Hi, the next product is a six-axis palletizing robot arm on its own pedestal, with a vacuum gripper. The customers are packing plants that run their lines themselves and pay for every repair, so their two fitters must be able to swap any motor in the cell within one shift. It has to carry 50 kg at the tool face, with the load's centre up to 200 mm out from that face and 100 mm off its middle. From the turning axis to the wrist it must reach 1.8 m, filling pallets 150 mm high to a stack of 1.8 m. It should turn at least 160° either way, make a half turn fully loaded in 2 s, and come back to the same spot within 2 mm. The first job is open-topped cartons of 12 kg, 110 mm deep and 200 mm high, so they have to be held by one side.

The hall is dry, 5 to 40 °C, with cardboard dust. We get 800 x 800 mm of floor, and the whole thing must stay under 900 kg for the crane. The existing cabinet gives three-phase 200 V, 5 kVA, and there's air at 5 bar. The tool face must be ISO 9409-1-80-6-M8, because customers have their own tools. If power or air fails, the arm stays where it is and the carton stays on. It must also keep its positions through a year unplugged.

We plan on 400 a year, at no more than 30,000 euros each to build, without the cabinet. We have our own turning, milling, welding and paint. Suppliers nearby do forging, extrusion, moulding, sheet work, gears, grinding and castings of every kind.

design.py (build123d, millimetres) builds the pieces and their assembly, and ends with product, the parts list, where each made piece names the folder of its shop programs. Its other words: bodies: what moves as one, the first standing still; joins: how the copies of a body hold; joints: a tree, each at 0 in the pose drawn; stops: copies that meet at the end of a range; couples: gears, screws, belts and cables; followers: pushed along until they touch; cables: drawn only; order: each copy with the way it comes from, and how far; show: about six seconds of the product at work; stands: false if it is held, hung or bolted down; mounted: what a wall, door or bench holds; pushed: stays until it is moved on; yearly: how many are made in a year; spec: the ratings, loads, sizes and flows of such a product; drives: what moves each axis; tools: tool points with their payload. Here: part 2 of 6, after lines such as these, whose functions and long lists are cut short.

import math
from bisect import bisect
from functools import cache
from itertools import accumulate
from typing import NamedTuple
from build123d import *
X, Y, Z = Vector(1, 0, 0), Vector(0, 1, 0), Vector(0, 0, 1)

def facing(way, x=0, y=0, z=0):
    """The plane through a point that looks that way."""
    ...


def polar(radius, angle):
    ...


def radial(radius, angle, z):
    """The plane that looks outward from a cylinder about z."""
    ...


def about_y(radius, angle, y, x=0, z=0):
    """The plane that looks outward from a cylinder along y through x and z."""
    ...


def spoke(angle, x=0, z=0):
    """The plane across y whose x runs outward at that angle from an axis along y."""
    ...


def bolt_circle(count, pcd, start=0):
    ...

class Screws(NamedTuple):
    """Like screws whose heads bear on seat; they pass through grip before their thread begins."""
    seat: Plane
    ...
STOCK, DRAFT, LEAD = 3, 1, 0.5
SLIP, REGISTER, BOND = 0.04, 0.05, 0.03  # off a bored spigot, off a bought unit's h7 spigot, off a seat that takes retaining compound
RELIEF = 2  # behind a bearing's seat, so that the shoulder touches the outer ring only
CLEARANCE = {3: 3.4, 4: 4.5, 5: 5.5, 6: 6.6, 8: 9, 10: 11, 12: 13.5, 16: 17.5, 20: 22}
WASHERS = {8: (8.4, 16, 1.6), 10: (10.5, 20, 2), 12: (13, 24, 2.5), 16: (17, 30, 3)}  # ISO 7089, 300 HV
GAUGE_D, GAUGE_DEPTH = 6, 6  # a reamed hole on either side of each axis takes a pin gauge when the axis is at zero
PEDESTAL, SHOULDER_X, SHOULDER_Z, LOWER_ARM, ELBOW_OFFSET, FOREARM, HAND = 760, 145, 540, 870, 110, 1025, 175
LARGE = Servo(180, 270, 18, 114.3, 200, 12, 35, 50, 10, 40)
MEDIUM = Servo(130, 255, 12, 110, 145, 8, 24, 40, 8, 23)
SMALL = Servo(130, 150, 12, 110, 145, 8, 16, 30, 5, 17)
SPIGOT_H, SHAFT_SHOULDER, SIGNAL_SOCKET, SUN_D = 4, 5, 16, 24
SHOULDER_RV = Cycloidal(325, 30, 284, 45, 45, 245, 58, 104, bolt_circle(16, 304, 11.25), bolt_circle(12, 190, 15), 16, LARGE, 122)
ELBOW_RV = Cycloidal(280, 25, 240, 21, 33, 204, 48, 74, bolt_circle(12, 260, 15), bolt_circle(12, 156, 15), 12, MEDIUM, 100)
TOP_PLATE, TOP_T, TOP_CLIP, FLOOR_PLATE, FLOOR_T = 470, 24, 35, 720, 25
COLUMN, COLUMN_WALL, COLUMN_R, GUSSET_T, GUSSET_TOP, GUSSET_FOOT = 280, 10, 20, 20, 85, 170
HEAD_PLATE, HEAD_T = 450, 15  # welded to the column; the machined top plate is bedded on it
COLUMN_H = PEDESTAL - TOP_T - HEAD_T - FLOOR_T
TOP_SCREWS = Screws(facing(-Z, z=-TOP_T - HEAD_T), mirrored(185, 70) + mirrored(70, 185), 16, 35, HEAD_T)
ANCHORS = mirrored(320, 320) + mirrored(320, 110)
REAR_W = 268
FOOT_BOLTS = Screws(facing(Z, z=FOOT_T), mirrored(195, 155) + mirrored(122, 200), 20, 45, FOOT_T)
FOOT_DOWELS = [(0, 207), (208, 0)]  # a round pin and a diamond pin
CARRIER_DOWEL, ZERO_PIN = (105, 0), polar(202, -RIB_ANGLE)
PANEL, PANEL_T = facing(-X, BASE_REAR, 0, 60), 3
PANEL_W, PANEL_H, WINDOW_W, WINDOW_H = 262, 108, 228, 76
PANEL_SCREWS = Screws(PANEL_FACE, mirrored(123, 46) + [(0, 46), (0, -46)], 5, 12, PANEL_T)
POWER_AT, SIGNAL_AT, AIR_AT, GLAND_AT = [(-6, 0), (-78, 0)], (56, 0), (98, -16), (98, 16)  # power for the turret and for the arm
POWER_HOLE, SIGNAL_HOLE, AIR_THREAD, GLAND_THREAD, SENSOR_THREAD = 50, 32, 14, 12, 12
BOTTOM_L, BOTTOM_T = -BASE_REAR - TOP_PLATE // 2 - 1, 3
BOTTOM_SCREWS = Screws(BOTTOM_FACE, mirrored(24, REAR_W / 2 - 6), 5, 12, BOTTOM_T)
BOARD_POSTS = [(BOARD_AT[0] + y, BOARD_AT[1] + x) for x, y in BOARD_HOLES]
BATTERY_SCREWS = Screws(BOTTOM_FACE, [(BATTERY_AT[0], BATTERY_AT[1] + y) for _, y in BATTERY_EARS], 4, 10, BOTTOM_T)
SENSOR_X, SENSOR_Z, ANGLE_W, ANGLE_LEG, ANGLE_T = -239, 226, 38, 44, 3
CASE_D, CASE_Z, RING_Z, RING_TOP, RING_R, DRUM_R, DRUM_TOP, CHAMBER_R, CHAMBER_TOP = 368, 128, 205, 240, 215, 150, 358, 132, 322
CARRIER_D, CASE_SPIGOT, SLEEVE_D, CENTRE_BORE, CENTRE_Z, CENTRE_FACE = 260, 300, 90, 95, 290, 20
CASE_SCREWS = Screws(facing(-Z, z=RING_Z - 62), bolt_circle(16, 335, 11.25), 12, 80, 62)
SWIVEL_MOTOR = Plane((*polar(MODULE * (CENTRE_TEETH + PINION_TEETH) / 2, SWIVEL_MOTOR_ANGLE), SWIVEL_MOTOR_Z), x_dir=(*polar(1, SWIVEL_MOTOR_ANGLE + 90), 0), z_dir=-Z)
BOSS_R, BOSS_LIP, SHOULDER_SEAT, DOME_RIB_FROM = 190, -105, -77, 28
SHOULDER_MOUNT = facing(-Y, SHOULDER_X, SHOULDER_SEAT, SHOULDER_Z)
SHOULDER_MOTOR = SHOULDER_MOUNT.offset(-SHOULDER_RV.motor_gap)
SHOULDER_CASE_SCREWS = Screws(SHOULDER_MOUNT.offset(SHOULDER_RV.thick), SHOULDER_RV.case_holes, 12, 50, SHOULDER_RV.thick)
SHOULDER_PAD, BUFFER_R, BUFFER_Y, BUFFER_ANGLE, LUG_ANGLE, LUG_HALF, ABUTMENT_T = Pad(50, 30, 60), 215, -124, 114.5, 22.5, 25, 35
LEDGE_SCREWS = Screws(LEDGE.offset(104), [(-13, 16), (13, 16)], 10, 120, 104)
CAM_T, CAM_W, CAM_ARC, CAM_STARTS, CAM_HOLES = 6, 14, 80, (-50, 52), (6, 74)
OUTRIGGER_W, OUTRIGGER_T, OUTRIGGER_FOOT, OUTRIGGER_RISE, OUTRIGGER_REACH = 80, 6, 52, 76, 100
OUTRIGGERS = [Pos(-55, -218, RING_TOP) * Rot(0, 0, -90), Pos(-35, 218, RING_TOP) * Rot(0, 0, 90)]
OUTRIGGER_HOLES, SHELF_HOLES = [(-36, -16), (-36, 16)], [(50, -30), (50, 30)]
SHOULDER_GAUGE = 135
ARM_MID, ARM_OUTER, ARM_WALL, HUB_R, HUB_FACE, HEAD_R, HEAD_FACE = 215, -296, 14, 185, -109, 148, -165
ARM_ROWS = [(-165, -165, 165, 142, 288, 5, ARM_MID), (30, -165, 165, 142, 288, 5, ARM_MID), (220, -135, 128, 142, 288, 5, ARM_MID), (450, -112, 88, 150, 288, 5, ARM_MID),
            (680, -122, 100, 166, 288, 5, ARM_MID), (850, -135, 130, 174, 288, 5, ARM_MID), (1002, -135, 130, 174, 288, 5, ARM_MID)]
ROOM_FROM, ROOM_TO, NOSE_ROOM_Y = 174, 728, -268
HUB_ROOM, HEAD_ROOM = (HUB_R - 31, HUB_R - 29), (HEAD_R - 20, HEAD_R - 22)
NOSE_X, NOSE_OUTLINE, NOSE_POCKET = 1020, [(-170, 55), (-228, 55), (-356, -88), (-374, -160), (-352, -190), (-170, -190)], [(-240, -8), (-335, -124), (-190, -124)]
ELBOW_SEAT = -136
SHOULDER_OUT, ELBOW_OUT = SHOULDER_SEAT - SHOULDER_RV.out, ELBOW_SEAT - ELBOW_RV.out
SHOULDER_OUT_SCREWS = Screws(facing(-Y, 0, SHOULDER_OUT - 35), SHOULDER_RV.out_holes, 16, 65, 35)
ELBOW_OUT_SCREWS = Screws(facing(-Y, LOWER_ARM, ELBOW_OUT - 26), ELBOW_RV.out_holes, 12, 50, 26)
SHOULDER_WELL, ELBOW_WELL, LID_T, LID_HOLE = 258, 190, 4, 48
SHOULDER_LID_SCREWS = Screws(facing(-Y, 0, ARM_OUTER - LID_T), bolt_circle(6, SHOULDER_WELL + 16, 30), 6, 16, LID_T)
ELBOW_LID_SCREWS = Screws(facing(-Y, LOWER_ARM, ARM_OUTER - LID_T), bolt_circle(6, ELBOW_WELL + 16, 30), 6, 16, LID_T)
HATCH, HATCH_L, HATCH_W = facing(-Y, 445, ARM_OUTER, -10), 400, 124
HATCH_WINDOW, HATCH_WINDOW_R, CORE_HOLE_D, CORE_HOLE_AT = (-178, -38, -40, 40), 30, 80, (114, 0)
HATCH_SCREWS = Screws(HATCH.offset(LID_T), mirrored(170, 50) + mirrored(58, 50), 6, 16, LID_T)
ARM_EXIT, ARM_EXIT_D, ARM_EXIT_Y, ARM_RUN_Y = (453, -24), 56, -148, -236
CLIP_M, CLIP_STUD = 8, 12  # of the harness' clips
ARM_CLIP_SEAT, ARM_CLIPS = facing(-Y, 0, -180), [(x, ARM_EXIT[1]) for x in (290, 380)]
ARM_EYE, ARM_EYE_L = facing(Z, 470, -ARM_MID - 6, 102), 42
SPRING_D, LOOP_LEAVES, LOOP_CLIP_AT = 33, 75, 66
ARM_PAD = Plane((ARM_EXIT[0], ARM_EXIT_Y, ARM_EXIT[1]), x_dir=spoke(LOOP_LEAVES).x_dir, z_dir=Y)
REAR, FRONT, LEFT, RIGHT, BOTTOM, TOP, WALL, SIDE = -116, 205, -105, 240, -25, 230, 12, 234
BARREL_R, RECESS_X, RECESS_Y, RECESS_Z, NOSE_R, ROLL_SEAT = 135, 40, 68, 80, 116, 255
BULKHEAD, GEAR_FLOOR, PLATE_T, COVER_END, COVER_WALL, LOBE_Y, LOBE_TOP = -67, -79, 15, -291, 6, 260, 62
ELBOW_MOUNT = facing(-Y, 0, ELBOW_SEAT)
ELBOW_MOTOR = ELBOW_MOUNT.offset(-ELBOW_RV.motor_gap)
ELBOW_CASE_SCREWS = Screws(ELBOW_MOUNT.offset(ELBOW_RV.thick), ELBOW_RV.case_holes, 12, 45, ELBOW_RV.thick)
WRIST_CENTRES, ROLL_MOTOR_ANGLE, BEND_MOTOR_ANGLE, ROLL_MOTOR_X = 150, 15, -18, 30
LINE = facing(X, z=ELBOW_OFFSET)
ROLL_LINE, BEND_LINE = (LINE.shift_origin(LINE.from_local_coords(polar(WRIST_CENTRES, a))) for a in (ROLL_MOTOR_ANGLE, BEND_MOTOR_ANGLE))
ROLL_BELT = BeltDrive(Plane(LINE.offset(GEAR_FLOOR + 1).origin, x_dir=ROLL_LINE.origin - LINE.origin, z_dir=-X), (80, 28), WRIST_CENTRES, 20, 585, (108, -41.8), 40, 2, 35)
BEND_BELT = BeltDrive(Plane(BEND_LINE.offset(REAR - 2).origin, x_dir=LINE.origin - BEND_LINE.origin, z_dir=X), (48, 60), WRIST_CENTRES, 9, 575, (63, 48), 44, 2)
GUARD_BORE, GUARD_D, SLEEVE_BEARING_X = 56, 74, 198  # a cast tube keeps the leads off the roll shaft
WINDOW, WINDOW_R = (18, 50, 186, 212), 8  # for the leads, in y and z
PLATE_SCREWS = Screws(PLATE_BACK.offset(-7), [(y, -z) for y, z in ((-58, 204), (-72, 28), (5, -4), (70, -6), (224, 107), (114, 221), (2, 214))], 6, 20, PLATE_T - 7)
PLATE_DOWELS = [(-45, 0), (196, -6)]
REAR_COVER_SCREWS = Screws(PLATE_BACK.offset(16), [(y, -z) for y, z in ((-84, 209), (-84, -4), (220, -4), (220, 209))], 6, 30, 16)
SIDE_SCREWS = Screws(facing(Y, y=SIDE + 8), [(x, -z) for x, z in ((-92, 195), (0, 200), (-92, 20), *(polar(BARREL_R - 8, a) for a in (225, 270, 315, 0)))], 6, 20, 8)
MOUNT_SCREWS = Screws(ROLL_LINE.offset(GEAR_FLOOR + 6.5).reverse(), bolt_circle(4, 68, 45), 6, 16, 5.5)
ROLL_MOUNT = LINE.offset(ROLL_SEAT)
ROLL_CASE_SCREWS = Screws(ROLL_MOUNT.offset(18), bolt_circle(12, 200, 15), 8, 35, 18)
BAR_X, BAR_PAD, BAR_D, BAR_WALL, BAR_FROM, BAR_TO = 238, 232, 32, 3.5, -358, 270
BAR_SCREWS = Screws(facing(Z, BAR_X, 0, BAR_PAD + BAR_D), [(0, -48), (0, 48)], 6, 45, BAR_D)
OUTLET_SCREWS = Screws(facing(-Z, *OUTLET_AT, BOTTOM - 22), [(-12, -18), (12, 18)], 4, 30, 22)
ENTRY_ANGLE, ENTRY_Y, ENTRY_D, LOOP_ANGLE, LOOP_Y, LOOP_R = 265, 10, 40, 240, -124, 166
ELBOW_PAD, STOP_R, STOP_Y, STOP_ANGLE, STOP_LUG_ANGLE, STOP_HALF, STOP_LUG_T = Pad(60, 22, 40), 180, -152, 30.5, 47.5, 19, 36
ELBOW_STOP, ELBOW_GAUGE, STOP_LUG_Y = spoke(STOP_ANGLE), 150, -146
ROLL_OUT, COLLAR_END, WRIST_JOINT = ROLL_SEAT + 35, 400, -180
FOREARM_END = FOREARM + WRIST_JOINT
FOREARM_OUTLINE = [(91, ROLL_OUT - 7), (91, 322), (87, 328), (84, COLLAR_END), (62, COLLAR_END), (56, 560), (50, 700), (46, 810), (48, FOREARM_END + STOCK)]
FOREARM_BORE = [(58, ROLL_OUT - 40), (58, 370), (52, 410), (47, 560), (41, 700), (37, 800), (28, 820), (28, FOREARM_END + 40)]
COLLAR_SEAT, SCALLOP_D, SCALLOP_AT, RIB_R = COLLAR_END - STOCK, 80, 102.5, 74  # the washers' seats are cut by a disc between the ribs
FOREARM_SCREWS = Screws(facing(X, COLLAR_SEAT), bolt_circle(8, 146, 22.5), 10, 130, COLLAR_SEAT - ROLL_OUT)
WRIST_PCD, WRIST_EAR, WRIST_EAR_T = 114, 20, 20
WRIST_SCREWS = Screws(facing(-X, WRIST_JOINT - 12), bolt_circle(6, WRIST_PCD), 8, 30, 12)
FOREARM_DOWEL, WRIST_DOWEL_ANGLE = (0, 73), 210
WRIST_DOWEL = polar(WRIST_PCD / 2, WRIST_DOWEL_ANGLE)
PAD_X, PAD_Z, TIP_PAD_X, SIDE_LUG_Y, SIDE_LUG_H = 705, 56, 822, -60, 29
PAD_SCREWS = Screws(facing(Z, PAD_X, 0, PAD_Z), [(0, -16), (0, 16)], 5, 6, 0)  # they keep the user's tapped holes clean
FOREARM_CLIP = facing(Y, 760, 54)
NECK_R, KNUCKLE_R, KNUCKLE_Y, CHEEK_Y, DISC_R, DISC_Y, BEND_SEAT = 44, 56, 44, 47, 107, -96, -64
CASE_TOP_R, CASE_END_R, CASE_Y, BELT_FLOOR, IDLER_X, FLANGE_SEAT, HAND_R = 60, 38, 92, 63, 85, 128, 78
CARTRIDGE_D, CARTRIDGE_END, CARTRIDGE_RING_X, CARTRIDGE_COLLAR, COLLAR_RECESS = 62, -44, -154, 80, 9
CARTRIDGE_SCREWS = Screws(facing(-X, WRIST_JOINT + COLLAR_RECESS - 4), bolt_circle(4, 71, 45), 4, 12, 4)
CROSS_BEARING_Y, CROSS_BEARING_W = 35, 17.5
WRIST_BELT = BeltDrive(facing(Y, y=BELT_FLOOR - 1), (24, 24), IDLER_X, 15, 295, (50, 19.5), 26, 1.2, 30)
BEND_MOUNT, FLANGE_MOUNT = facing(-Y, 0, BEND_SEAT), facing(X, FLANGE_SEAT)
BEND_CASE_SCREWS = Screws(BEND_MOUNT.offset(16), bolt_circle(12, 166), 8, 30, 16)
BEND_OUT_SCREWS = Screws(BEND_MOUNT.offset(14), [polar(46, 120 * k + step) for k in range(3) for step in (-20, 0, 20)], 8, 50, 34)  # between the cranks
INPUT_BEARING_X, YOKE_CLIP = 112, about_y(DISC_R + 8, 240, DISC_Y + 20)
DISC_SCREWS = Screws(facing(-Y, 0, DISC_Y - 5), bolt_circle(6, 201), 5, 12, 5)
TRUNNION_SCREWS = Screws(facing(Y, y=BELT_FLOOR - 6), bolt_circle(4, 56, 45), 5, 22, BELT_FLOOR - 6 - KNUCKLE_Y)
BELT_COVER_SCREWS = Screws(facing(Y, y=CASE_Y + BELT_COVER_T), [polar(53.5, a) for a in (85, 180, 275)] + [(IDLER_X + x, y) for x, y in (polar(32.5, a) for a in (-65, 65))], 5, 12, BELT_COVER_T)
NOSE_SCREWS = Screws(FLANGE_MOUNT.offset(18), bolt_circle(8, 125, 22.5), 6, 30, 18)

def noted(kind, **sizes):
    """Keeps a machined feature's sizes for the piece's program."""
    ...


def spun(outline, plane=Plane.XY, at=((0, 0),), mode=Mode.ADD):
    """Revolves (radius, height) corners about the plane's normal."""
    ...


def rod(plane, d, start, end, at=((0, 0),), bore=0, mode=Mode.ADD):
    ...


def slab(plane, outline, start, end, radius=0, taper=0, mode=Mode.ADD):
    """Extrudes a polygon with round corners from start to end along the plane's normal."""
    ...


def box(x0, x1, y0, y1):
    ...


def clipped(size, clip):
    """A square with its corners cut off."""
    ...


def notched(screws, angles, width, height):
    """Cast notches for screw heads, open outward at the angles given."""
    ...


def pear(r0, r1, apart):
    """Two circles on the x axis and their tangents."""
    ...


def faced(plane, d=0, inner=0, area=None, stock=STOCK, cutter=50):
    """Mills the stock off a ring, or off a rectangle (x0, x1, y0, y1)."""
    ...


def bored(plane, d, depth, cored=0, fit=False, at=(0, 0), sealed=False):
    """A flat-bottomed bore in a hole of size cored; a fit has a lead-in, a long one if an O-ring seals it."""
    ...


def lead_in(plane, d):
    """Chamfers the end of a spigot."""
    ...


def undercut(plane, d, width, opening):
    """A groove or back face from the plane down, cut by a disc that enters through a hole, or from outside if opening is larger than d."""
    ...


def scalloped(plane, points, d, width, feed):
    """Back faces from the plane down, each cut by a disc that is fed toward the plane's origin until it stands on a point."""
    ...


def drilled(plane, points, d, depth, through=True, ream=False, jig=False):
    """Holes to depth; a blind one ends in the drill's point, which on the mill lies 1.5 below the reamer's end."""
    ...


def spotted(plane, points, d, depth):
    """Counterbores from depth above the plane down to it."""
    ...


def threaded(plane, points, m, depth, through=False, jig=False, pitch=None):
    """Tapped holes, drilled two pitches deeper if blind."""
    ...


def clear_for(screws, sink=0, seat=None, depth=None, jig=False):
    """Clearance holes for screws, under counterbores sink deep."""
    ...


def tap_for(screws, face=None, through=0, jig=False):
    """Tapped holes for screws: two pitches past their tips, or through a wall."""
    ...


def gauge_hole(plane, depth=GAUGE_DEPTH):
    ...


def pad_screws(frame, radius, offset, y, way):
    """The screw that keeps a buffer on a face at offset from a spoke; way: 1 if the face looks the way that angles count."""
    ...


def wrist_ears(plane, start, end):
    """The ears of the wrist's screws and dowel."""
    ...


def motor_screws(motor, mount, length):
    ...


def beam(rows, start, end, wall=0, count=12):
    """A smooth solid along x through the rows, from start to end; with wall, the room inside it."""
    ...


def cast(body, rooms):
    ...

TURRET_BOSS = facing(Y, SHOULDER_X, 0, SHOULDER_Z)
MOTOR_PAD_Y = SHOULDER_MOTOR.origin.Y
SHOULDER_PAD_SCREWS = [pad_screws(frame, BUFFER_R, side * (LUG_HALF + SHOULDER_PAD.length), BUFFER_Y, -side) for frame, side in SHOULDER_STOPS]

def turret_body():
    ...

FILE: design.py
@cache
def turret_rooms():
    with BuildPart() as rooms:
        spun([(0, RING_Z - 40), (146, RING_Z - 40), (146, RING_Z + 9), (CHAMBER_R, RING_Z + 9), (CHAMBER_R, CHAMBER_TOP - 10), (CHAMBER_R - 10, CHAMBER_TOP), (38, CHAMBER_TOP), (38, DRUM_TOP + 20), (0, DRUM_TOP + 20)])
        slab(facing(-Y), [(72, 310), (116, 310), (116, 340), (160, 346), (160, 378), (72, 384)], -2, 64, 8)
        spun([(0, -120), (38, -120), (40, -70), (54, -36), (54, 30), (0, 30)], SWIVEL_MOTOR.reverse())
        spun([(0, BOSS_LIP - 40), (163, BOSS_LIP - 40), (163, SHOULDER_SEAT - STOCK), (139, SHOULDER_SEAT - STOCK), (139, -32), (128, -32), (118, -3), (86, 18), (54, 18), (54, MOTOR_PAD_Y + 30), (0, MOTOR_PAD_Y + 30)], TURRET_BOSS)
    return rooms.part


SWIVEL_MOTOR_SCREWS, SHOULDER_MOTOR_SCREWS = motor_screws(LARGE, SWIVEL_MOTOR, 35), motor_screws(LARGE, SHOULDER_MOTOR, 35)
CAM_SEATS = [radial(RING_R + CAM_T, start + hole, SENSOR_Z) for start in CAM_STARTS for hole in CAM_HOLES]
OUTRIGGER_SCREWS = Screws(facing(Z, z=RING_TOP + OUTRIGGER_T), [tuple((place * Pos(*hole)).position)[:2] for place in OUTRIGGERS for hole in OUTRIGGER_HOLES], 6, 16, OUTRIGGER_T)
# Grease goes in at a nipple while the plug of the same room is out
TURRET_INLETS = [radial(DRUM_R, 200, 262), facing(Z, SHOULDER_X, -26, 752)]
TURRET_OUTLETS = [radial(DRUM_R, 55, 300), facing(Y, SHOULDER_X, MOTOR_PAD_Y, SHOULDER_Z - 105)]
GREASE_M = 10  # M10 x 1, DIN 71412


def grease_port(plane, length):
    """A thin wall is tapped right through."""
    thin = length <= 14
    threaded(plane, [(0, 0)], GREASE_M, length if thin else 9, through=thin, jig=True, pitch=1)
    if not thin:
        drilled(plane, [(0, 0)], 6 if length <= 50 else GREASE_M - 1, length, through=False, jig=True)


def make_turret():
    with BuildPart() as turret:
        cast(turret_body(), turret_rooms())
        under = facing(-Z, z=RING_Z)
        faced(under, CASE_D + 6, 270, cutter=18)
        bored(under, CASE_SPIGOT, 12, 2 * CHAMBER_R, fit=True, sealed=True)
        bored(facing(-Z, z=CHAMBER_TOP), 115 + BOND, 13, 76, fit=True)  # bearing 6818
        bored(facing(-Z, z=CHAMBER_TOP + 13), 106, RELIEF, 76)
        bored(facing(-Z, z=CHAMBER_TOP + 13 + RELIEF), 92, 12, 76, fit=True)  # lip seal
        tap_for(CASE_SCREWS)
        faced(SWIVEL_MOTOR.reverse(), 252, 90)
        bored(SWIVEL_MOTOR.reverse(), LARGE.spigot, SPIGOT_H + 1, 108, fit=True)
        tap_for(SWIVEL_MOTOR_SCREWS, through=26)
        lip = facing(-Y, SHOULDER_X, BOSS_LIP, SHOULDER_Z)
        faced(lip, 2 * BOSS_R + 4, 290, cutter=18)
        bored(lip, SHOULDER_RV.flange + 7, SHOULDER_SEAT - BOSS_LIP, 278)
        bored(SHOULDER_MOUNT, SHOULDER_RV.spigot, SHOULDER_RV.back + 3, 250, fit=True, sealed=True)
        tap_for(SHOULDER_CASE_SCREWS)
        for screws in SHOULDER_PAD_SCREWS:
            tap_for(screws, jig=True)
        drilled(facing(Z, z=RING_TOP), [ZERO_PIN], GAUGE_D, RING_TOP - RING_Z + STOCK, ream=True, jig=True)
        gauge_hole(about_y(BOSS_R, SHOULDER_GAUGE, BOSS_LIP + 12, SHOULDER_X, SHOULDER_Z))
        faced(SHOULDER_MOTOR.reverse(), area=(-128, 172, -128, 128))
        bored(SHOULDER_MOTOR.reverse(), LARGE.spigot, SPIGOT_H + 1, 108, fit=True)
        tap_for(SHOULDER_MOTOR_SCREWS)
        tap_for(LEDGE_SCREWS)
        tap_for(OUTRIGGER_SCREWS, jig=True)
        for seat in CAM_SEATS:
            threaded(seat.offset(-CAM_T), [(0, 0)], 4, 9, jig=True)
        for port, length in zip(TURRET_INLETS + TURRET_OUTLETS, (24, 87, 24, 46)):
            grease_port(port, length)
    return turret.part


ARM_SIDE = facing(-Y)
ARM_HEAD = facing(-Y, LOWER_ARM)


def carrier_dowel(unit):
    return math.hypot(*unit.out_holes[0]), 0


@cache
def lower_arm_body():
    with BuildPart() as body:
        add(beam(ARM_ROWS, 0, LOWER_ARM))
        for plane, r, face, lid in ((ARM_SIDE, HUB_R, HUB_FACE, SHOULDER_WELL), (ARM_HEAD, HEAD_R, HEAD_FACE, ELBOW_WELL)):
            with BuildSketch(Plane(plane.origin, x_dir=X, z_dir=-Z)):
                with BuildLine():
                    rim, crown = (r - 7, ARM_MID + 10), (lid / 2 + 20, -ARM_OUTER + STOCK)
                    Polyline(crown, (0, crown[1]), (0, -face - STOCK), (r, -face - STOCK), (r, -face + 26), (r - 5, -face + 32), rim)
                    TangentArc(rim, crown, tangent=(-0.03, 1))
                make_face()
            revolve(axis=Axis(plane.origin, Y))
        slab(HATCH, box(-HATCH_L / 2 - 2, HATCH_L / 2 + 2, -HATCH_W / 2 - 2, HATCH_W / 2 + 2), -24, STOCK, 30, DRAFT)
        slab(spoke(LUG_ANGLE), box(HUB_R - 12, BUFFER_R + SHOULDER_PAD.wide / 2, -LUG_HALF, LUG_HALF), -HUB_FACE, 170, 4)
        for side in (1, -1):
            face = -side * (STOP_HALF + ELBOW_PAD.length)
            slab(spoke(180 + side * STOP_LUG_ANGLE, LOWER_ARM), box(STOP_R - ELBOW_PAD.wide / 2, STOP_R + ELBOW_PAD.wide / 2, face, face - side * STOP_LUG_T), -STOP_LUG_Y, 186, 4)
        slab(ARM_PAD, box(-36, LOOP_CLIP_AT + 16, -36, 36), -10, 0, 30, 2 * DRAFT)
        rod(ARM_EYE, 44, -ARM_EYE_L, 0)
        with BuildSketch(facing(X, NOSE_X)) as tip:
            Polygon(*NOSE_OUTLINE, align=None)
            fillet(tip.vertices(), 10)
        with BuildSketch(facing(X, LOWER_ARM - 60)) as root:
            Polygon((-182, 50), (-225, 50), (-272, -60), (-272, -95), (-255, -112), (-182, -112), align=None)
            fillet(root.vertices(), 10)
        loft(ruled=True)
        rod(ARM_SIDE, 28, 290, 356, [(NOSE_X - 18, -76)])
        slab(facing(X), box(-186, -172, -184, -70), NOSE_X - 2, NOSE_X + 7, 4)
    return body.part


@cache
def lower_arm_rooms():
    with BuildPart() as rooms:
        add(beam(ARM_ROWS, ROOM_FROM, ROOM_TO, ARM_WALL, 8))
        for plane, well, screws, face, room, unit in ((ARM_SIDE, SHOULDER_WELL, SHOULDER_OUT_SCREWS, HUB_FACE, HUB_ROOM, SHOULDER_RV), (ARM_HEAD, ELBOW_WELL, ELBOW_OUT_SCREWS, HEAD_FACE, HEAD_ROOM, ELBOW_RV)):
            floor, r = -screws.seat.origin.Y + STOCK, well / 2
            rod(plane, unit.flange, -face - 30, -screws.seat.origin.Y - screws.grip - 4 - STOCK)
            spun([(0, floor), (r, floor), (room[0], floor + 14), (room[1], ARM_MID + 20), (r + 8, ARM_MID + 52), (r, ARM_MID + 58), (r, -ARM_OUTER + 40), (0, -ARM_OUTER + 40)], plane)
        rod(ARM_HEAD, ELBOW_WELL + 44, -ARM_OUTER + STOCK, 420)
        spun([(0, -30), (19, -30), (12, 0), (0, 0)], ARM_CLIP_SEAT, ARM_CLIPS, Mode.SUBTRACT)
        slab(facing(X), box(-255, -185, -45, 35), 110, ROOM_FROM + 20, 20)
        slab(HATCH, box(*HATCH_WINDOW), -50, 40, HATCH_WINDOW_R)
        rod(HATCH, CORE_HOLE_D, -50, 40, [CORE_HOLE_AT])
        slab(ARM_HEAD, [(20, -95), (20, -124), (116, -162), (116, -20), (95, -20)], 222, -NOSE_ROOM_Y, 5)
        slab(ARM_HEAD, [(78, -112), (78, -146), (116, -162), (116, -78), (108, -78)], 194, 314, 5)
        rod(ARM_EYE, 44, -ARM_EYE_L, 0, mode=Mode.SUBTRACT)
        rod(ARM_SIDE, ARM_EXIT_D, 130, ARM_MID, [ARM_EXIT])
        slab(facing(X), NOSE_POCKET, NOSE_X + 5, NOSE_X - 22, 5, 4)
    return rooms.part


def make_lower_arm():
    with BuildPart() as arm:
        cast(lower_arm_body(), lower_arm_rooms())
        for x, r, face, out, unit in ((0, HUB_R, HUB_FACE, SHOULDER_OUT, SHOULDER_RV), (LOWER_ARM, HEAD_R, HEAD_FACE, ELBOW_OUT, ELBOW_RV)):
            faced(facing(Y, x, face), 2 * r + 4, unit.flange - 20, cutter=18)
            bored(facing(Y, x, face), unit.flange + 7, face - out - 4 - STOCK, unit.flange)
            bored(facing(Y, x, out + 4 + STOCK), unit.flange + 7, STOCK)
            bored(facing(Y, x, out + 4), unit.carrier, 4, fit=True)
            drilled(facing(Y, x, out), [carrier_dowel(unit)], 10, 14, through=False, ream=True, jig=True)
        for screws, lid, well in ((SHOULDER_OUT_SCREWS, SHOULDER_LID_SCREWS, SHOULDER_WELL), (ELBOW_OUT_SCREWS, ELBOW_LID_SCREWS, ELBOW_WELL)):
            spotted(screws.seat, screws.points, WASHERS[screws.m][1] + 2, STOCK)
            clear_for(screws, jig=True)
            faced(lid.seat.offset(-LID_T), well + 44 + 12 * (well == SHOULDER_WELL), well - 20, cutter=18)
            tap_for(lid, jig=True)
        faced(HATCH, area=(-HATCH_L / 2 - 6, HATCH_L / 2 + 6, -HATCH_W / 2 - 6, HATCH_W / 2 + 6), cutter=18)
        tap_for(HATCH_SCREWS, jig=True)
        threaded(ARM_CLIP_SEAT, ARM_CLIPS, CLIP_M, CLIP_STUD + 2, jig=True)
        threaded(ARM_PAD, [(LOOP_CLIP_AT, 0)], CLIP_M, ARM_WALL + 5, through=True, jig=True)
        threaded(ARM_EYE, [(0, 0)], 20, ARM_EYE_L, through=True, jig=True)
        gauge_hole(about_y(HUB_R, SHOULDER_GAUGE - 90, HUB_FACE - 13))
        gauge_hole(about_y(HEAD_R, ELBOW_GAUGE - 90, HEAD_FACE - 21, LOWER_ARM))
    return arm.part


ACROSS, ALONG = facing(-Y), facing(X)  # sketches in (x, z) and in (y, z)
TOP_PADS = [box(-32, 18, -68, 22), box(46, 144, -74, 24)]
TOP_BOSSES = [(-19, 76, 68, 5), (-76, -30, 46, 2)]
ELBOW_MOTOR_SCREWS = motor_screws(MEDIUM, ELBOW_MOTOR, 25)
ELBOW_INLET, ELBOW_OUTLET = (about_y(BARREL_R, angle, -93) for angle in (300, 235))
ENTRY, LOOP_CLIP_SEAT = about_y(BARREL_R, ENTRY_ANGLE, ENTRY_Y), about_y(ELBOW_RV.flange / 2 + 5, LOOP_ANGLE, LOOP_Y)
ELBOW_PAD_SCREWS = [pad_screws(ELBOW_STOP, STOP_R, side * STOP_HALF, STOP_Y, side) for side in (1, -1)]


def about_roll(radius, angle, x):
    """The plane that looks outward from the housing's nose."""
    y, z = polar(radius, angle)
    return Plane((x, y, ELBOW_OFFSET + z), x_dir=X, z_dir=(0, y, z))


ROLL_INLET, ROLL_OUTLET = (about_roll(100, angle, 214) for angle in (240, 300))


@cache
def elbow_housing_body():
    with BuildPart() as body:
        lean = (TOP - ELBOW_OFFSET) * math.tan(math.radians(DRAFT))
        with BuildSketch(ALONG.offset(REAR - STOCK)) as outline:
            Polygon((LEFT + lean, BOTTOM), (RIGHT, BOTTOM), (RIGHT, TOP), (LEFT + lean, TOP), (LEFT, ELBOW_OFFSET), align=None)
            fillet([v for v in outline.vertices() if v.Y != ELBOW_OFFSET and v.X < 0], 20)
            fillet([v for v in outline.vertices() if v.X == RIGHT], 12)
        extrude(amount=FRONT - REAR + STOCK)
        slab(ACROSS, [(160, TOP + 1), (FRONT + 1, TOP - 18), (FRONT + 1, TOP + 1)], -RIGHT - 1, -LEFT + 1, mode=Mode.SUBTRACT)
        slab(ACROSS, box(95, FRONT + 1, BOTTOM - 1, TOP + 1), -RIGHT - 1, -RECESS_Y, mode=Mode.SUBTRACT)
        rod(ACROSS, 2 * BARREL_R, -RIGHT, -LEFT + 2)
        slab(ACROSS, box(-200, REAR - STOCK, -150, 150), -RIGHT - 1, -LEFT + 2, mode=Mode.SUBTRACT)
        slab(ACROSS, [(RECESS_X, TOP + 1), (RECESS_X, RECESS_Z), (78, RECESS_Z), (96, 46), (FRONT + 1, 46), (FRONT + 1, TOP + 1)], -RIGHT - 1, -RECESS_Y, mode=Mode.SUBTRACT)
        rod(ACROSS, ELBOW_RV.flange + 10, -LEFT + 2, -ELBOW_SEAT + STOCK)
        rod(ACROSS, ELBOW_RV.flange + 10, -LEFT - 3, -LEFT + 3, bore=200)  # the reducer's ring runs into the side wall
        slab(ACROSS, box(-200, REAR - STOCK, -150, 150), -RIGHT - 1, -LEFT + 2, mode=Mode.SUBTRACT)
        slab(ELBOW_STOP, box(STOP_R - ELBOW_PAD.wide / 2, STOP_R + ELBOW_PAD.wide / 2, -STOP_HALF, STOP_HALF), -LEFT - 6, ELBOW_PAD.high / 2 - STOP_Y, 3)
        slab(ELBOW_STOP, [(128, -42), (STOP_R, -STOP_HALF + 1), (STOP_R, STOP_HALF - 1), (128, 42)], -LEFT - 6, -ELBOW_SEAT - 1, 3)
        spun([(0, 196), (100, 196), (100, 220), (NOSE_R, 226), (NOSE_R, ROLL_SEAT + STOCK), (0, ROLL_SEAT + STOCK)], LINE)
        slab(Plane.XY, box(BAR_X - 14, BAR_X + 15, -62, 62), 190, BAR_PAD, 6, DRAFT)
        for pad in TOP_PADS:
            slab(Plane.XY, pad, TOP - 2, TOP + 5, 6, 12)
        for x, y, d, high in TOP_BOSSES:
            spun([(0, TOP - 2), (d / 2 + 2, TOP - 2), (d / 2, TOP + high), (0, TOP + high)], at=[(x, y)])
    return body.part


@cache
def elbow_housing_rooms():
    with BuildPart() as rooms:
        inner_r, half = BARREL_R - 15, MEDIUM.frame / 2 + 4
        rod(ACROSS, 2 * inner_r, -RIGHT - 40, 82)
        slab(ACROSS, box(-130, BULKHEAD, -36, 130), -RIGHT - 41, 83, mode=Mode.SUBTRACT)
        slab(ACROSS, box(-130, REAR + WALL, -130, 0), -RIGHT - 41, 83, mode=Mode.SUBTRACT)
        slab(ACROSS, [(16, 130), (16, half), (71, half), (89, 35), (130, 35), (130, 130)], -RIGHT - 41, -RECESS_Y + WALL, mode=Mode.SUBTRACT)
        slab(ACROSS, box(BULKHEAD, 16, 0, TOP - WALL), -RIGHT - 40, 66)
        slab(ACROSS, box(10, RECESS_X + 1, RECESS_Z, TOP - WALL), -RIGHT - 40, -RECESS_Y)
        slab(ACROSS, [(0, BOTTOM + WALL), (FRONT - WALL, BOTTOM + WALL), (FRONT - WALL, TOP - 28), (157, TOP - WALL), (0, TOP - WALL)], -RECESS_Y + WALL, 66, 8)
        slab(ACROSS, [(136, BOTTOM + WALL), (FRONT - WALL, BOTTOM + WALL), (FRONT - WALL, TOP - 28), (157, TOP - WALL), (BULKHEAD, TOP - WALL), (BULKHEAD, 116), (30, 132), (110, 90)], 60, -LEFT - WALL - 2)
        pad = -ELBOW_MOTOR.origin.Y
        spun([(0, pad - STOCK), (77, pad - STOCK), (79, pad + 2), (88, pad + 2), (88, 64), (100, 70), (100, 83), (0, 83)], ACROSS, mode=Mode.SUBTRACT)
        rod(LINE, 86, BULKHEAD - 1, -55, mode=Mode.SUBTRACT)
        rod(LINE, GUARD_D, -56, FRONT, mode=Mode.SUBTRACT)
        rod(LINE, 90, SLEEVE_BEARING_X - 32, FRONT, mode=Mode.SUBTRACT)
        rod(ROLL_LINE, 84, BULKHEAD - 1, BULKHEAD + STOCK, mode=Mode.SUBTRACT)
        rod(ACROSS, 26, -RIGHT - 41, -SIDE + 26, [(0, 206)], mode=Mode.SUBTRACT)
        spun([(0, 20), (52, 20), (52, 76), (88, 78), (88, 102), (103, 104), (103, 117), (117, 118), (117, -ELBOW_SEAT + 40), (0, -ELBOW_SEAT + 40)], ACROSS)
        for line, d in ((LINE, 175), (ROLL_LINE, 120), (BEND_LINE, 147)):
            rod(line, d, REAR - 40, GEAR_FLOOR)
        slab(ALONG, [(20, 24), (130, 8), (205, 100), (130, WINDOW[2] - 6), (20, WINDOW[2] - 6)], REAR - 40, GEAR_FLOOR)
        slab(ALONG, box(WINDOW[0] - 30, WINDOW[1] + 12, WINDOW[2] - 6, TOP), REAR - 41, GEAR_FLOOR + 1, mode=Mode.SUBTRACT)
        for belt, d in ((ROLL_BELT, 56), (BEND_BELT, 62)):
            rod(ALONG, d, REAR - 40, GEAR_FLOOR, [tuple(belt.plane.from_local_coords(belt.pivot))[1:]])
        slab(ALONG, box(*WINDOW), REAR - 40, BULKHEAD + 1, WINDOW_R)
        spun([(0, GEAR_FLOOR - 1), (GUARD_BORE / 2, GEAR_FLOOR - 1), (GUARD_BORE / 2, SLEEVE_BEARING_X - 26), (33, SLEEVE_BEARING_X - 26), (33, 211), (87, 211), (87, ROLL_SEAT + 40), (0, ROLL_SEAT + 40)], LINE)
        for front, top, start, end in ((-72, 8, pad - STOCK, 66), (-60, 8, -25, pad - STOCK), (-60, -2, -85, -25), (-60, -18, -192, -85), (-60, 2, -RIGHT - 40, -192)):
            slab(ACROSS, box(-96, front, -46, top), start, end, 6)
        rod(ROLL_LINE, 46, GEAR_FLOOR - 1, BULKHEAD + 10)
        rod(ENTRY, ENTRY_D, -25, 10)
        slab(ACROSS, box(98, 182, 54, 98), -RECESS_Y - 1, -40, 12)
    return rooms.part

def make_elbow_housing():
    with BuildPart() as housing:
        cast(elbow_housing_body(), elbow_housing_rooms())
        faced(ELBOW_MOUNT, ELBOW_RV.flange + 14, 200, cutter=18)
        bored(ELBOW_MOUNT, ELBOW_RV.spigot, ELBOW_RV.skirt + 1, 204, fit=True, sealed=True)
        bored(ELBOW_MOUNT.offset(-ELBOW_RV.skirt - 1), ELBOW_RV.carrier + 8, ELBOW_RV.back + 3 - ELBOW_RV.skirt, 176)
        behind = [hole for hole in ELBOW_RV.case_holes if hole[0] < REAR]  # where the ring stands out behind the housing it is tapped right through
        tap_for(ELBOW_CASE_SCREWS._replace(points=[hole for hole in ELBOW_RV.case_holes if hole not in behind]))
        tap_for(ELBOW_CASE_SCREWS._replace(points=behind), through=LEFT - 2 - ELBOW_SEAT)
        for screws in ELBOW_PAD_SCREWS:
            tap_for(screws, jig=True)
        gauge_hole(about_y(ELBOW_RV.flange / 2 + 5, ELBOW_GAUGE, ELBOW_SEAT + 12))
        gauge_hole(about_roll(NOSE_R, 270, ROLL_SEAT - 14))
        faced(facing(Y, y=SIDE), area=(REAR - 25, 160, -TOP - 25, 160), stock=RIGHT - SIDE)
        tap_for(SIDE_SCREWS)
        bored(facing(-Y, 0, -78), MEDIUM.spigot, 46, 104)
        undercut(ELBOW_MOTOR, 158, 4, MEDIUM.spigot)
        tap_for(ELBOW_MOTOR_SCREWS, jig=True)
        rear = facing(-X, REAR)
        faced(rear, area=(LEFT - 1.5, RIGHT + 20, -TOP - 25, 115))
        tap_for(PLATE_SCREWS)
        drilled(rear, [(y, -z) for y, z in PLATE_DOWELS], 6, 11, through=False, ream=True)
        spotted(ROLL_BELT.plane, ROLL_BELT.screws.points, 15, 1)
        tap_for(ROLL_BELT.screws, through=BULKHEAD - GEAR_FLOOR - 1)
        bored(LINE.offset(GEAR_FLOOR).reverse(), 72 + BOND, 12, 56, fit=True)  # bearing 6910
        bored(LINE.offset(GEAR_FLOOR + 12).reverse(), 65, RELIEF, 56)
        bored(ROLL_LINE.offset(GEAR_FLOOR).reverse(), 52, 16, 46, fit=True)
        undercut(ROLL_LINE.offset(BULKHEAD).reverse(), 85, 4, 52)
        clear_for(MOUNT_SCREWS, sink=6.5)
        faced(ROLL_MOUNT, 2 * NOSE_R + 20, 140)
        bored(ROLL_MOUNT, 180, ROLL_SEAT - SLEEVE_BEARING_X - 10, 66, fit=True, sealed=True)
        bored(LINE.offset(SLEEVE_BEARING_X + 10), 78 + BOND, 10, 66, fit=True)  # bearing 6812
        bored(LINE.offset(SLEEVE_BEARING_X), 72, 9, 66, fit=True)  # lip seal
        tap_for(ROLL_CASE_SCREWS)
        tap_for(BAR_SCREWS, jig=True)
        tap_for(OUTLET_SCREWS, through=WALL, jig=True)
        threaded(LOOP_CLIP_SEAT, [(0, 0)], CLIP_M, CLIP_STUD + 2, jig=True)
        for port in (ELBOW_INLET, ELBOW_OUTLET):
            grease_port(port, 50)
        for port in (ROLL_INLET, ROLL_OUTLET):
            grease_port(port, 11)
    return housing.part


def cover_section(x, inset, y0, y1, z0, z1, radius):
    with BuildSketch(facing(X, x, (y0 + y1) / 2, (z0 + z1) / 2)) as sketch:
        RectangleRounded(y1 - y0 - 2 * inset, z1 - z0 - 2 * inset, radius - inset)
    return sketch.sketch


COVER_RIM = REAR - PLATE_T
COVER_ROWS = [(COVER_RIM + STOCK, -104, 239, -24, 229, 20), (-226, -100, 236, -20, 222, 26), (-272, -74, 212, -12, 216, 56), (COVER_END, -48, 186, 6, 198, 62)]
COVER_PAD_X, COVER_PAD_Y, COVER_NOTCHES = (-222, -143), (-70, 24), (225, 135, 45, 315)
COVER_LUG_X, COVER_LUG_Y, COVER_LUG_Z = (-168, COVER_RIM + STOCK), RIGHT + 7, (172, 190)


@cache
def rear_cover_body():
    with BuildPart() as body:
        loft([cover_section(row[0], 0, *row[1:]) for row in COVER_ROWS], ruled=True)
        slab(Plane.XY, box(*COVER_PAD_X, *COVER_PAD_Y), 218, TOP + 3, 6)
        slab(ACROSS, box(*COVER_LUG_X, *COVER_LUG_Z), -COVER_LUG_Y, -RIGHT + 8, 3)
        notched(REAR_COVER_SCREWS, COVER_NOTCHES, 16, 150)
    return body.part


@cache
def rear_cover_rooms():
    with BuildPart() as rooms:
        rows = [*COVER_ROWS[:-1], (COVER_END + COVER_WALL + 1, -54, 194, 4, 202, 62)]
        loft([cover_section(row[0], COVER_WALL, *row[1:]) for row in rows], ruled=True)
        slab(Plane.XY, box(-216, -149, -58, 18), 205, TOP - 3, 6)
        for (y, z), (dy, dz) in zip(REAR_COVER_SCREWS.points, ((-1, -1), (-1, 1), (1, 1), (1, -1))):
            slab(REAR_COVER_SCREWS.seat, box(y - 13 * dy, y + 60 * dy, z - 13 * dz, z + 60 * dz), -20, 150, 12, -DRAFT - 0.5, Mode.SUBTRACT)
    return rooms.part


def make_rear_cover():
    with BuildPart() as cover:
        cast(rear_cover_body(), rear_cover_rooms())
        faced(facing(X, COVER_RIM), area=(LEFT - 20, RIGHT + 30, BOTTOM - 20, TOP + 20))
        clear_for(REAR_COVER_SCREWS, jig=True)
    return cover.part


def side_cover_plan(y, top, inset):
    r, left, right, step = BARREL_R - inset, REAR + 2 + inset, RECESS_X - inset, 46 - inset
    low, high = (left, -math.sqrt(r**2 - left**2)), (math.sqrt(r**2 - step**2), step)
    upper = [(78 - inset / 2, RECESS_Z - inset), (right, RECESS_Z - inset), (right, top - inset)] if top > RECESS_Z else [(96 - inset / 2 - (top - 46) * 18 / (RECESS_Z - 46), top - inset)]
    with BuildSketch(ACROSS.offset(-y), mode=Mode.PRIVATE) as plan:
        with BuildLine():
            Polyline(high, (96 - inset / 2, step), *upper, (left, top - inset), low)
            ThreePointArc(low, (0, -r), high)
        make_face()
    return plan.sketch


def side_cover_slab(start, end, top=212, inset=0):
    """The cover's outline, cut off at top, drawn from start to end along y with draft."""
    loft([side_cover_plan(start, top, inset), side_cover_plan(end, top, inset + (end - start) * math.tan(math.radians(2 * DRAFT)))], ruled=True)


@cache
def side_cover_body():
    with BuildPart() as body:
        side_cover_slab(SIDE - STOCK, SIDE + SIDE_SCREWS.grip)
        side_cover_slab(SIDE, LOBE_Y, LOBE_TOP, 1)
        slab(ACROSS, box(-50, -16, 188, 206), -SIDE, -SIDE - 15, 4, 2 * DRAFT)
        notched(SIDE_SCREWS, (180, 135, 90, 45, 0), 13, 30)
    return body.part


@cache
def side_cover_rooms():
    with BuildPart() as rooms:
        side_cover_slab(SIDE - STOCK, LOBE_Y - 7, LOBE_TOP, 9)
        rod(SIDE_SCREWS.seat, 26, -20, 30, SIDE_SCREWS.points[3:], mode=Mode.SUBTRACT)
        slab(ACROSS, box(REAR - 20, -79, 7, LOBE_TOP + 20), -LOBE_Y, -SIDE + 10, 12, mode=Mode.SUBTRACT)
    return rooms.part


def make_side_cover():
    with BuildPart() as cover:
        cast(side_cover_body(), side_cover_rooms())
        faced(ACROSS.offset(-SIDE), area=(REAR - 20, 160, -160, TOP + 10))
        clear_for(SIDE_SCREWS, jig=True)
    return cover.part


MOUNT_LENGTH = ROLL_MOTOR_X - BULKHEAD


@cache
def roll_motor_mount_body():
    with BuildPart() as body:
        slab(Plane.XY, box(-73, 84, -66, 66), STOCK, -13, 8, DRAFT)
        spun([(0, -12), (48, -12), (42, -20), (40, -MOUNT_LENGTH - STOCK), (29.5, -MOUNT_LENGTH - STOCK), (29, -MOUNT_LENGTH - 12 - STOCK), (0, -MOUNT_LENGTH - 12 - STOCK)])
    return body.part


@cache
def roll_motor_mount_rooms():
    with BuildPart() as rooms:
        spun([(0, 30), (32, 30), (30, -66), (12, -80), (12, -MOUNT_LENGTH - 40), (0, -MOUNT_LENGTH - 40)])
    return rooms.part


def make_roll_motor_mount():
    with BuildPart() as mount:
        cast(roll_motor_mount_body(), roll_motor_mount_rooms())
        faced(Plane.XY, area=(-95, 105, -88, 88))
        bored(Plane.XY, SMALL.spigot, SPIGOT_H + 1, 62, fit=True)
        threaded(Plane.XY, bolt_circle(4, SMALL.pcd, 45), SMALL.screw, 13, through=True)
        end = facing(-Z, z=-MOUNT_LENGTH - 12)
        faced(end, 70, cutter=18)
        faced(end.offset(-12), 92, 52 - SLIP, stock=12, cutter=18)
        lead_in(end, 52 - SLIP)
        bored(end, 35 + BOND, 10, 24, fit=True)  # bearing 6003
        bored(end.offset(-10), 30, RELIEF, 24)
        tap_for(MOUNT_SCREWS, end.offset(-12))
    return mount.part


FOREARM_DRAIN = facing(Z, 305, 0, 91)  # drawn to see whether a seal leaks


@cache
def forearm_body():
    with BuildPart() as body:
        spun([(0, FOREARM_OUTLINE[0][1]), *FOREARM_OUTLINE, (0, FOREARM_END + STOCK)], ALONG)
        for k in range(len(FOREARM_SCREWS.points)):
            slab(ACROSS.rotated((45 * k, 0, 0)), [(COLLAR_END - 4, 50), (540, 50), (540, 55), (COLLAR_END - 4, RIB_R)], -5, 5)
        wrist_ears(ALONG, FOREARM_END - WRIST_SCREWS.grip - STOCK, FOREARM_END + STOCK)
        slab(Plane.XY, box(TIP_PAD_X - 11, TIP_PAD_X + 4, -10, 10), 40, PAD_Z - 2, 4, 2)
        slab(Plane.XY, box(PAD_X - 9, PAD_X + 9, SIDE_LUG_Y, -36), 0, SIDE_LUG_H, 6, DRAFT)
        rod(FOREARM_CLIP, 22, -16, 0)
        slab(Plane.XY, box(PAD_X - 14, PAD_X + 14, -24, 24), 40, PAD_Z, 5, 2)
        spun([(0, 80), (13, 80), (12, 90), (0, 90)], at=[(350, 0)])
    return body.part


@cache
def forearm_rooms():
    with BuildPart() as rooms:
        spun([(0, FOREARM_BORE[0][1]), *FOREARM_BORE, (0, FOREARM_BORE[-1][1])], ALONG)
    return rooms.part


def make_forearm():
    with BuildPart() as forearm:
        cast(forearm_body(), forearm_rooms())
        root, tip = facing(-X, ROLL_OUT - 4), facing(X, FOREARM_END)
        faced(root, 204, 90)
        bored(root, 170, 4, 116, fit=True)
        scalloped(FOREARM_SCREWS.seat.reverse(), bolt_circle(8, 2 * SCALLOP_AT, 22.5), SCALLOP_D, STOCK + 2, 32)
        drilled(FOREARM_SCREWS.seat, FOREARM_SCREWS.points, 12, FOREARM_SCREWS.grip, jig=True)  # ISO 273, coarse
        faced(tip, 140, 30)
        bored(tip, CARTRIDGE_D, 14, 56, fit=True)
        drilled(tip, WRIST_SCREWS.points, CLEARANCE[8], WRIST_SCREWS.grip + STOCK)
        drilled(tip, [WRIST_DOWEL], 8, WRIST_SCREWS.grip + STOCK, ream=True)
        undercut(tip.offset(-WRIST_SCREWS.grip), WRIST_PCD - WASHERS[8][1] - 1, 4, WRIST_PCD + WRIST_EAR + 2)
        drilled(root.offset(-4), [(FOREARM_DOWEL[0], -FOREARM_DOWEL[1])], 8, 12, through=False, ream=True)
        gauge_hole(facing(-Z, ROLL_OUT + 15, 0, -FOREARM_OUTLINE[0][0]))
        threaded(FOREARM_CLIP, [(0, 0)], CLIP_M, CLIP_STUD + 4, through=True, jig=True)
        tap_for(PAD_SCREWS, jig=True)
        grease_port(FOREARM_DRAIN, 38)
    return forearm.part


KNUCKLE_PORTS = [facing(way * Z, z=way * KNUCKLE_R) for way in (1, -1)]


@cache
def wrist_housing_body():
    with BuildPart() as body:
        spun([(0, -KNUCKLE_Y - STOCK), (KNUCKLE_R - 1, -KNUCKLE_Y - STOCK), (KNUCKLE_R, 0), (KNUCKLE_R - 1, KNUCKLE_Y + STOCK), (0, KNUCKLE_Y + STOCK)], ACROSS)
        spun([(0, WRIST_JOINT - STOCK), (48, WRIST_JOINT - STOCK), (48, WRIST_JOINT + 14), (NECK_R, WRIST_JOINT + 18), (NECK_R - 1, -30), (0, -30)], ALONG)
        wrist_ears(ALONG, WRIST_JOINT - STOCK, WRIST_JOINT + WRIST_EAR_T)
        for side in (1, -1):
            slab(ACROSS, box(-92, -62, 30, NECK_R), 0, side * 16, 3, DRAFT)
    return body.part


@cache
def wrist_housing_rooms():
    with BuildPart() as rooms:
        spun([(0, WRIST_JOINT - 40), (28, WRIST_JOINT - 40), (28, -148), (33, -142), (33, -76), (31.5, -72), (31.5, -19), (0, -19)], ALONG)
        spun([(0, 80), (29, 80), (29, 36), (33, 33), (33, -22), (20, -26), (20, -80), (0, -80)], ACROSS)
    return rooms.part


def make_wrist_housing():
    with BuildPart() as housing:
        cast(wrist_housing_body(), wrist_housing_rooms())
        flange, left, right = facing(-X, WRIST_JOINT), facing(-Y, 0, -KNUCKLE_Y), facing(Y, 0, KNUCKLE_Y)
        faced(flange, 140, 30)
        bored(flange, CARTRIDGE_COLLAR + 2, COLLAR_RECESS, 56)
        bored(flange.offset(-COLLAR_RECESS), CARTRIDGE_D, 40 - COLLAR_RECESS, 56, fit=True, sealed=True)
        tap_for(CARTRIDGE_SCREWS)
        tap_for(WRIST_SCREWS, flange, through=WRIST_EAR_T)
        drilled(flange, [(WRIST_DOWEL[0], -WRIST_DOWEL[1])], 8, WRIST_EAR_T, ream=True)
        gauge_hole(facing(-Z, 0, KNUCKLE_Y - 12, -KNUCKLE_R))
        faced(left, 136, 30)
        bored(left, 64, 12, 58, fit=True)
        tap_for(BEND_OUT_SCREWS)
        faced(right, 136, 20)
        bored(right, 46, 22, 40, fit=True, sealed=True)
        tap_for(TRUNNION_SCREWS)
        for port in KNUCKLE_PORTS:
            grease_port(port, 26)
    return housing.part


THROAT, THROAT_END = Vector(KNUCKLE_R + 4, 1), Vector(145, 110)  # the yoke's slanted inner faces, in x and z
SLANT = (THROAT_END - THROAT).normalized()
YOKE_PORTS = [Plane((x, -13, way * z), x_dir=Y, z_dir=(-SLANT.Y, 0, way * SLANT.X)) for x, z, _ in [THROAT + SLANT * 29] for way in (1, -1)]
YOKE_PORTS += [about_y(DISC_R, angle, DISC_Y + 10) for angle in (210, 330)]


@cache
def yoke_body():
    with BuildPart() as body:
        sections = []
        for x, y, r in ((52, -10, 85), (104, -6, 85), (FLANGE_SEAT + STOCK, 0, HAND_R)):
            with BuildSketch(facing(X, x, y), mode=Mode.PRIVATE) as ring:
                Circle(r)
            sections.append(ring.sketch)
        loft(sections, ruled=True)
        slab(ACROSS, [(0, -THROAT_END.Y), (THROAT_END.X, -THROAT_END.Y), (THROAT.X, -THROAT.Y), (THROAT.X, THROAT.Y), (THROAT_END.X, THROAT_END.Y), (0, THROAT_END.Y)], -CHEEK_Y, CHEEK_Y, mode=Mode.SUBTRACT)
        spun([(0, -14), (22, -14), (22, 0), (25, CHEEK_Y - 11), (25, CHEEK_Y + 1), (0, CHEEK_Y + 1)], facing(Y, IDLER_X))  # round the idler's bearing
        rod(YOKE_CLIP, 20, -12, 0)
        spun([(0, CHEEK_Y), (DISC_R - 22, CHEEK_Y), (DISC_R - 21, CHEEK_Y + 6), (DISC_R - 12, CHEEK_Y + 6), (DISC_R - 10, CHEEK_Y + 12), (DISC_R, CHEEK_Y + 16), (DISC_R, -DISC_Y + STOCK), (0, -DISC_Y + STOCK)], ACROSS)
        extrude(facing(Y, y=CHEEK_Y) * pear(CASE_TOP_R, CASE_END_R, IDLER_X), amount=CASE_Y - CHEEK_Y + STOCK, dir=Y)
    return body.part


@cache
def yoke_rooms():
    with BuildPart() as rooms:
        spun([(0, KNUCKLE_Y - 3), (64, KNUCKLE_Y - 3), (64, -BEND_SEAT + STOCK), (91, -BEND_SEAT + STOCK), (91, -DISC_Y + 40), (0, -DISC_Y + 40)], ACROSS)
        extrude(facing(Y, y=BELT_FLOOR) * pear(CASE_TOP_R - 13, CASE_END_R - 11, IDLER_X), amount=80, dir=Y)
        rod(ACROSS, 82, -BELT_FLOOR - 1, -CHEEK_Y + 1)
        rod(WRIST_BELT.plane, 14, 0, 2, WRIST_BELT.screws.points, mode=Mode.SUBTRACT)
        spun([(0, IDLER_X), (14, IDLER_X), (14, FLANGE_SEAT - 4), (53, FLANGE_SEAT - 4), (53, FLANGE_SEAT + 40), (0, FLANGE_SEAT + 40)], ALONG)
    return rooms.part


def make_yoke():
    with BuildPart() as yoke:
        cast(yoke_body(), yoke_rooms())
        left, floor = facing(-Y, 0, DISC_Y), facing(Y, y=BELT_FLOOR)
        faced(left, 2 * DISC_R + 16, 128)
        bored(left, 188, BEND_SEAT - DISC_Y, 124)
        bored(BEND_MOUNT, 146, -BEND_SEAT - CHEEK_Y + 0.5, 124, fit=True, sealed=True)
        threaded(BEND_MOUNT, BEND_CASE_SCREWS.points, BEND_CASE_SCREWS.m, 20)
        tap_for(DISC_SCREWS)
        faced(facing(Y, y=CASE_Y), area=(-80, 145, -80, 80))
        bored(floor, 90 + BOND, 10, 82, fit=True)  # bearing 6814
        bored(floor, 40 + BOND, BELT_FLOOR - CROSS_BEARING_Y, fit=True, at=(IDLER_X, 0))  # bearing 3203 and lip seal
        bored(facing(Y, y=CROSS_BEARING_Y), 34, CROSS_BEARING_Y - 6, at=(IDLER_X, 0))
        undercut(facing(Y, IDLER_X, CROSS_BEARING_Y + CROSS_BEARING_W + 1.85), 42.5, 1.85, 40)
        spotted(WRIST_BELT.plane, WRIST_BELT.screws.points, 15, 2)
        tap_for(WRIST_BELT.screws)
        tap_for(BELT_COVER_SCREWS)
        faced(FLANGE_MOUNT, 2 * HAND_R + 20, 70)
        bored(FLANGE_MOUNT, 113, FLANGE_SEAT - INPUT_BEARING_X - 9, 28, fit=True)
        bored(ALONG.offset(INPUT_BEARING_X + 9), 37 + BOND, 9, 28, fit=True)  # bearing 6904
        bored(ALONG.offset(INPUT_BEARING_X), 34, INPUT_BEARING_X - IDLER_X - 8, 28)
        gauge_hole(facing(-Z, 0, CHEEK_Y + 7, -CASE_TOP_R))
        gauge_hole(facing(-Y, FLANGE_SEAT - 9, -HAND_R - 8), GAUGE_DEPTH + 2)
        threaded(YOKE_CLIP, [(0, 0)], CLIP_M, CLIP_STUD + 2, jig=True)
        tap_for(NOSE_SCREWS)
        for port, length in zip(YOKE_PORTS, (26, 26, 14, 14)):
            grease_port(port, length)
    return yoke.part


# ---------------------------------------------------------------- plate and sheet

def flat(sketch, thickness):
    """A blank cut from plate."""
    extrude(sketch, amount=thickness)
    noted("blank", sketch=sketch, thickness=thickness)


def folded(path, thickness, width, radius):
    """A strip bent square at the corners of its middle line, which is given in (x, z)."""
    with BuildSketch(Plane.XZ) as edge:
        with BuildLine():
            FilletPolyline(*path, radius=radius + thickness / 2)
        trace(line_width=thickness)
    extrude(edge.sketch, amount=width / 2, both=True)
    noted("strip", path=path, thickness=thickness, width=width, radius=radius)


def pierced(points, d):
    with Locations(*points):
        Circle(d / 2, mode=Mode.SUBTRACT)


def make_floor_plate():
    with BuildPart() as plate:
        with BuildSketch(mode=Mode.PRIVATE) as blank:
            RectangleRounded(FLOOR_PLATE, FLOOR_PLATE, 30)
            pierced([(0, 0)], 200)
        flat(blank.sketch, FLOOR_T)
        drilled(facing(Z, z=FLOOR_T), ANCHORS, CLEARANCE[20], FLOOR_T, jig=True)
    return plate.part


def make_column():
    with BuildPart() as column:
        with BuildSketch():
            RectangleRounded(COLUMN, COLUMN, COLUMN_R)
            RectangleRounded(COLUMN - 2 * COLUMN_WALL, COLUMN - 2 * COLUMN_WALL, COLUMN_R - COLUMN_WALL, mode=Mode.SUBTRACT)
        extrude(amount=COLUMN_H)
    return column.part


def make_gusset():
    with BuildPart() as gusset:
        with BuildSketch(mode=Mode.PRIVATE) as blank:
            snipe = 15  # clears the column's welds
            Polygon((snipe, 0), (GUSSET_FOOT, 0), (GUSSET_TOP, COLUMN_H), (snipe, COLUMN_H), (0, COLUMN_H - snipe), (0, snipe), align=None)
        flat(blank.sketch, GUSSET_T)
    return gusset.part


def pedestal_blank(size):
    with BuildSketch(mode=Mode.PRIVATE) as blank:
        Polygon(*clipped(size, TOP_CLIP), align=None)
        fillet(blank.vertices(), 20)
        pierced([(0, 0)], 200)
    return blank.sketch


def make_head_plate():
    with BuildPart() as plate:
        flat(pedestal_blank(HEAD_PLATE), HEAD_T)
        clear_for(TOP_SCREWS, seat=facing(-Z), jig=True)
    return plate.part


def make_top_plate():
    with BuildPart() as plate:
        flat(pedestal_blank(TOP_PLATE), TOP_T + 1)
        top = facing(Z, z=TOP_T)
        faced(top, 640, 230, stock=1)
        tap_for(FOOT_BOLTS, top, through=TOP_T, jig=True)
        tap_for(TOP_SCREWS, top, through=TOP_T, jig=True)
        drilled(top, FOOT_DOWELS, 12, 16, through=False, ream=True)
    return plate.part


def make_connector_plate():
    with BuildPart() as plate:
        with BuildSketch(mode=Mode.PRIVATE) as blank:
            RectangleRounded(PANEL_W, PANEL_H, 6)
            pierced(PANEL_SCREWS.points, CLEARANCE[5])
            for spots, d in ((POWER_AT, POWER_HOLE), ([SIGNAL_AT], SIGNAL_HOLE), ([AIR_AT], AIR_THREAD), ([GLAND_AT], GLAND_THREAD)):
                pierced(spots, d + 0.5)
        flat(blank.sketch, PANEL_T)
    return plate.part


def make_bottom_cover():
    with BuildPart() as cover:
        with BuildSketch(mode=Mode.PRIVATE) as blank:
            RectangleRounded(BOTTOM_L, REAR_W + 6, 4)
            pierced(BOTTOM_SCREWS.points, CLEARANCE[5])
            pierced(BATTERY_SCREWS.points, CLEARANCE[4])
        flat(blank.sketch, BOTTOM_T)
        drilled(facing(Z, z=BOTTOM_T), BOARD_POSTS, 4.2, BOTTOM_T, ream=True, jig=True)
    return cover.part
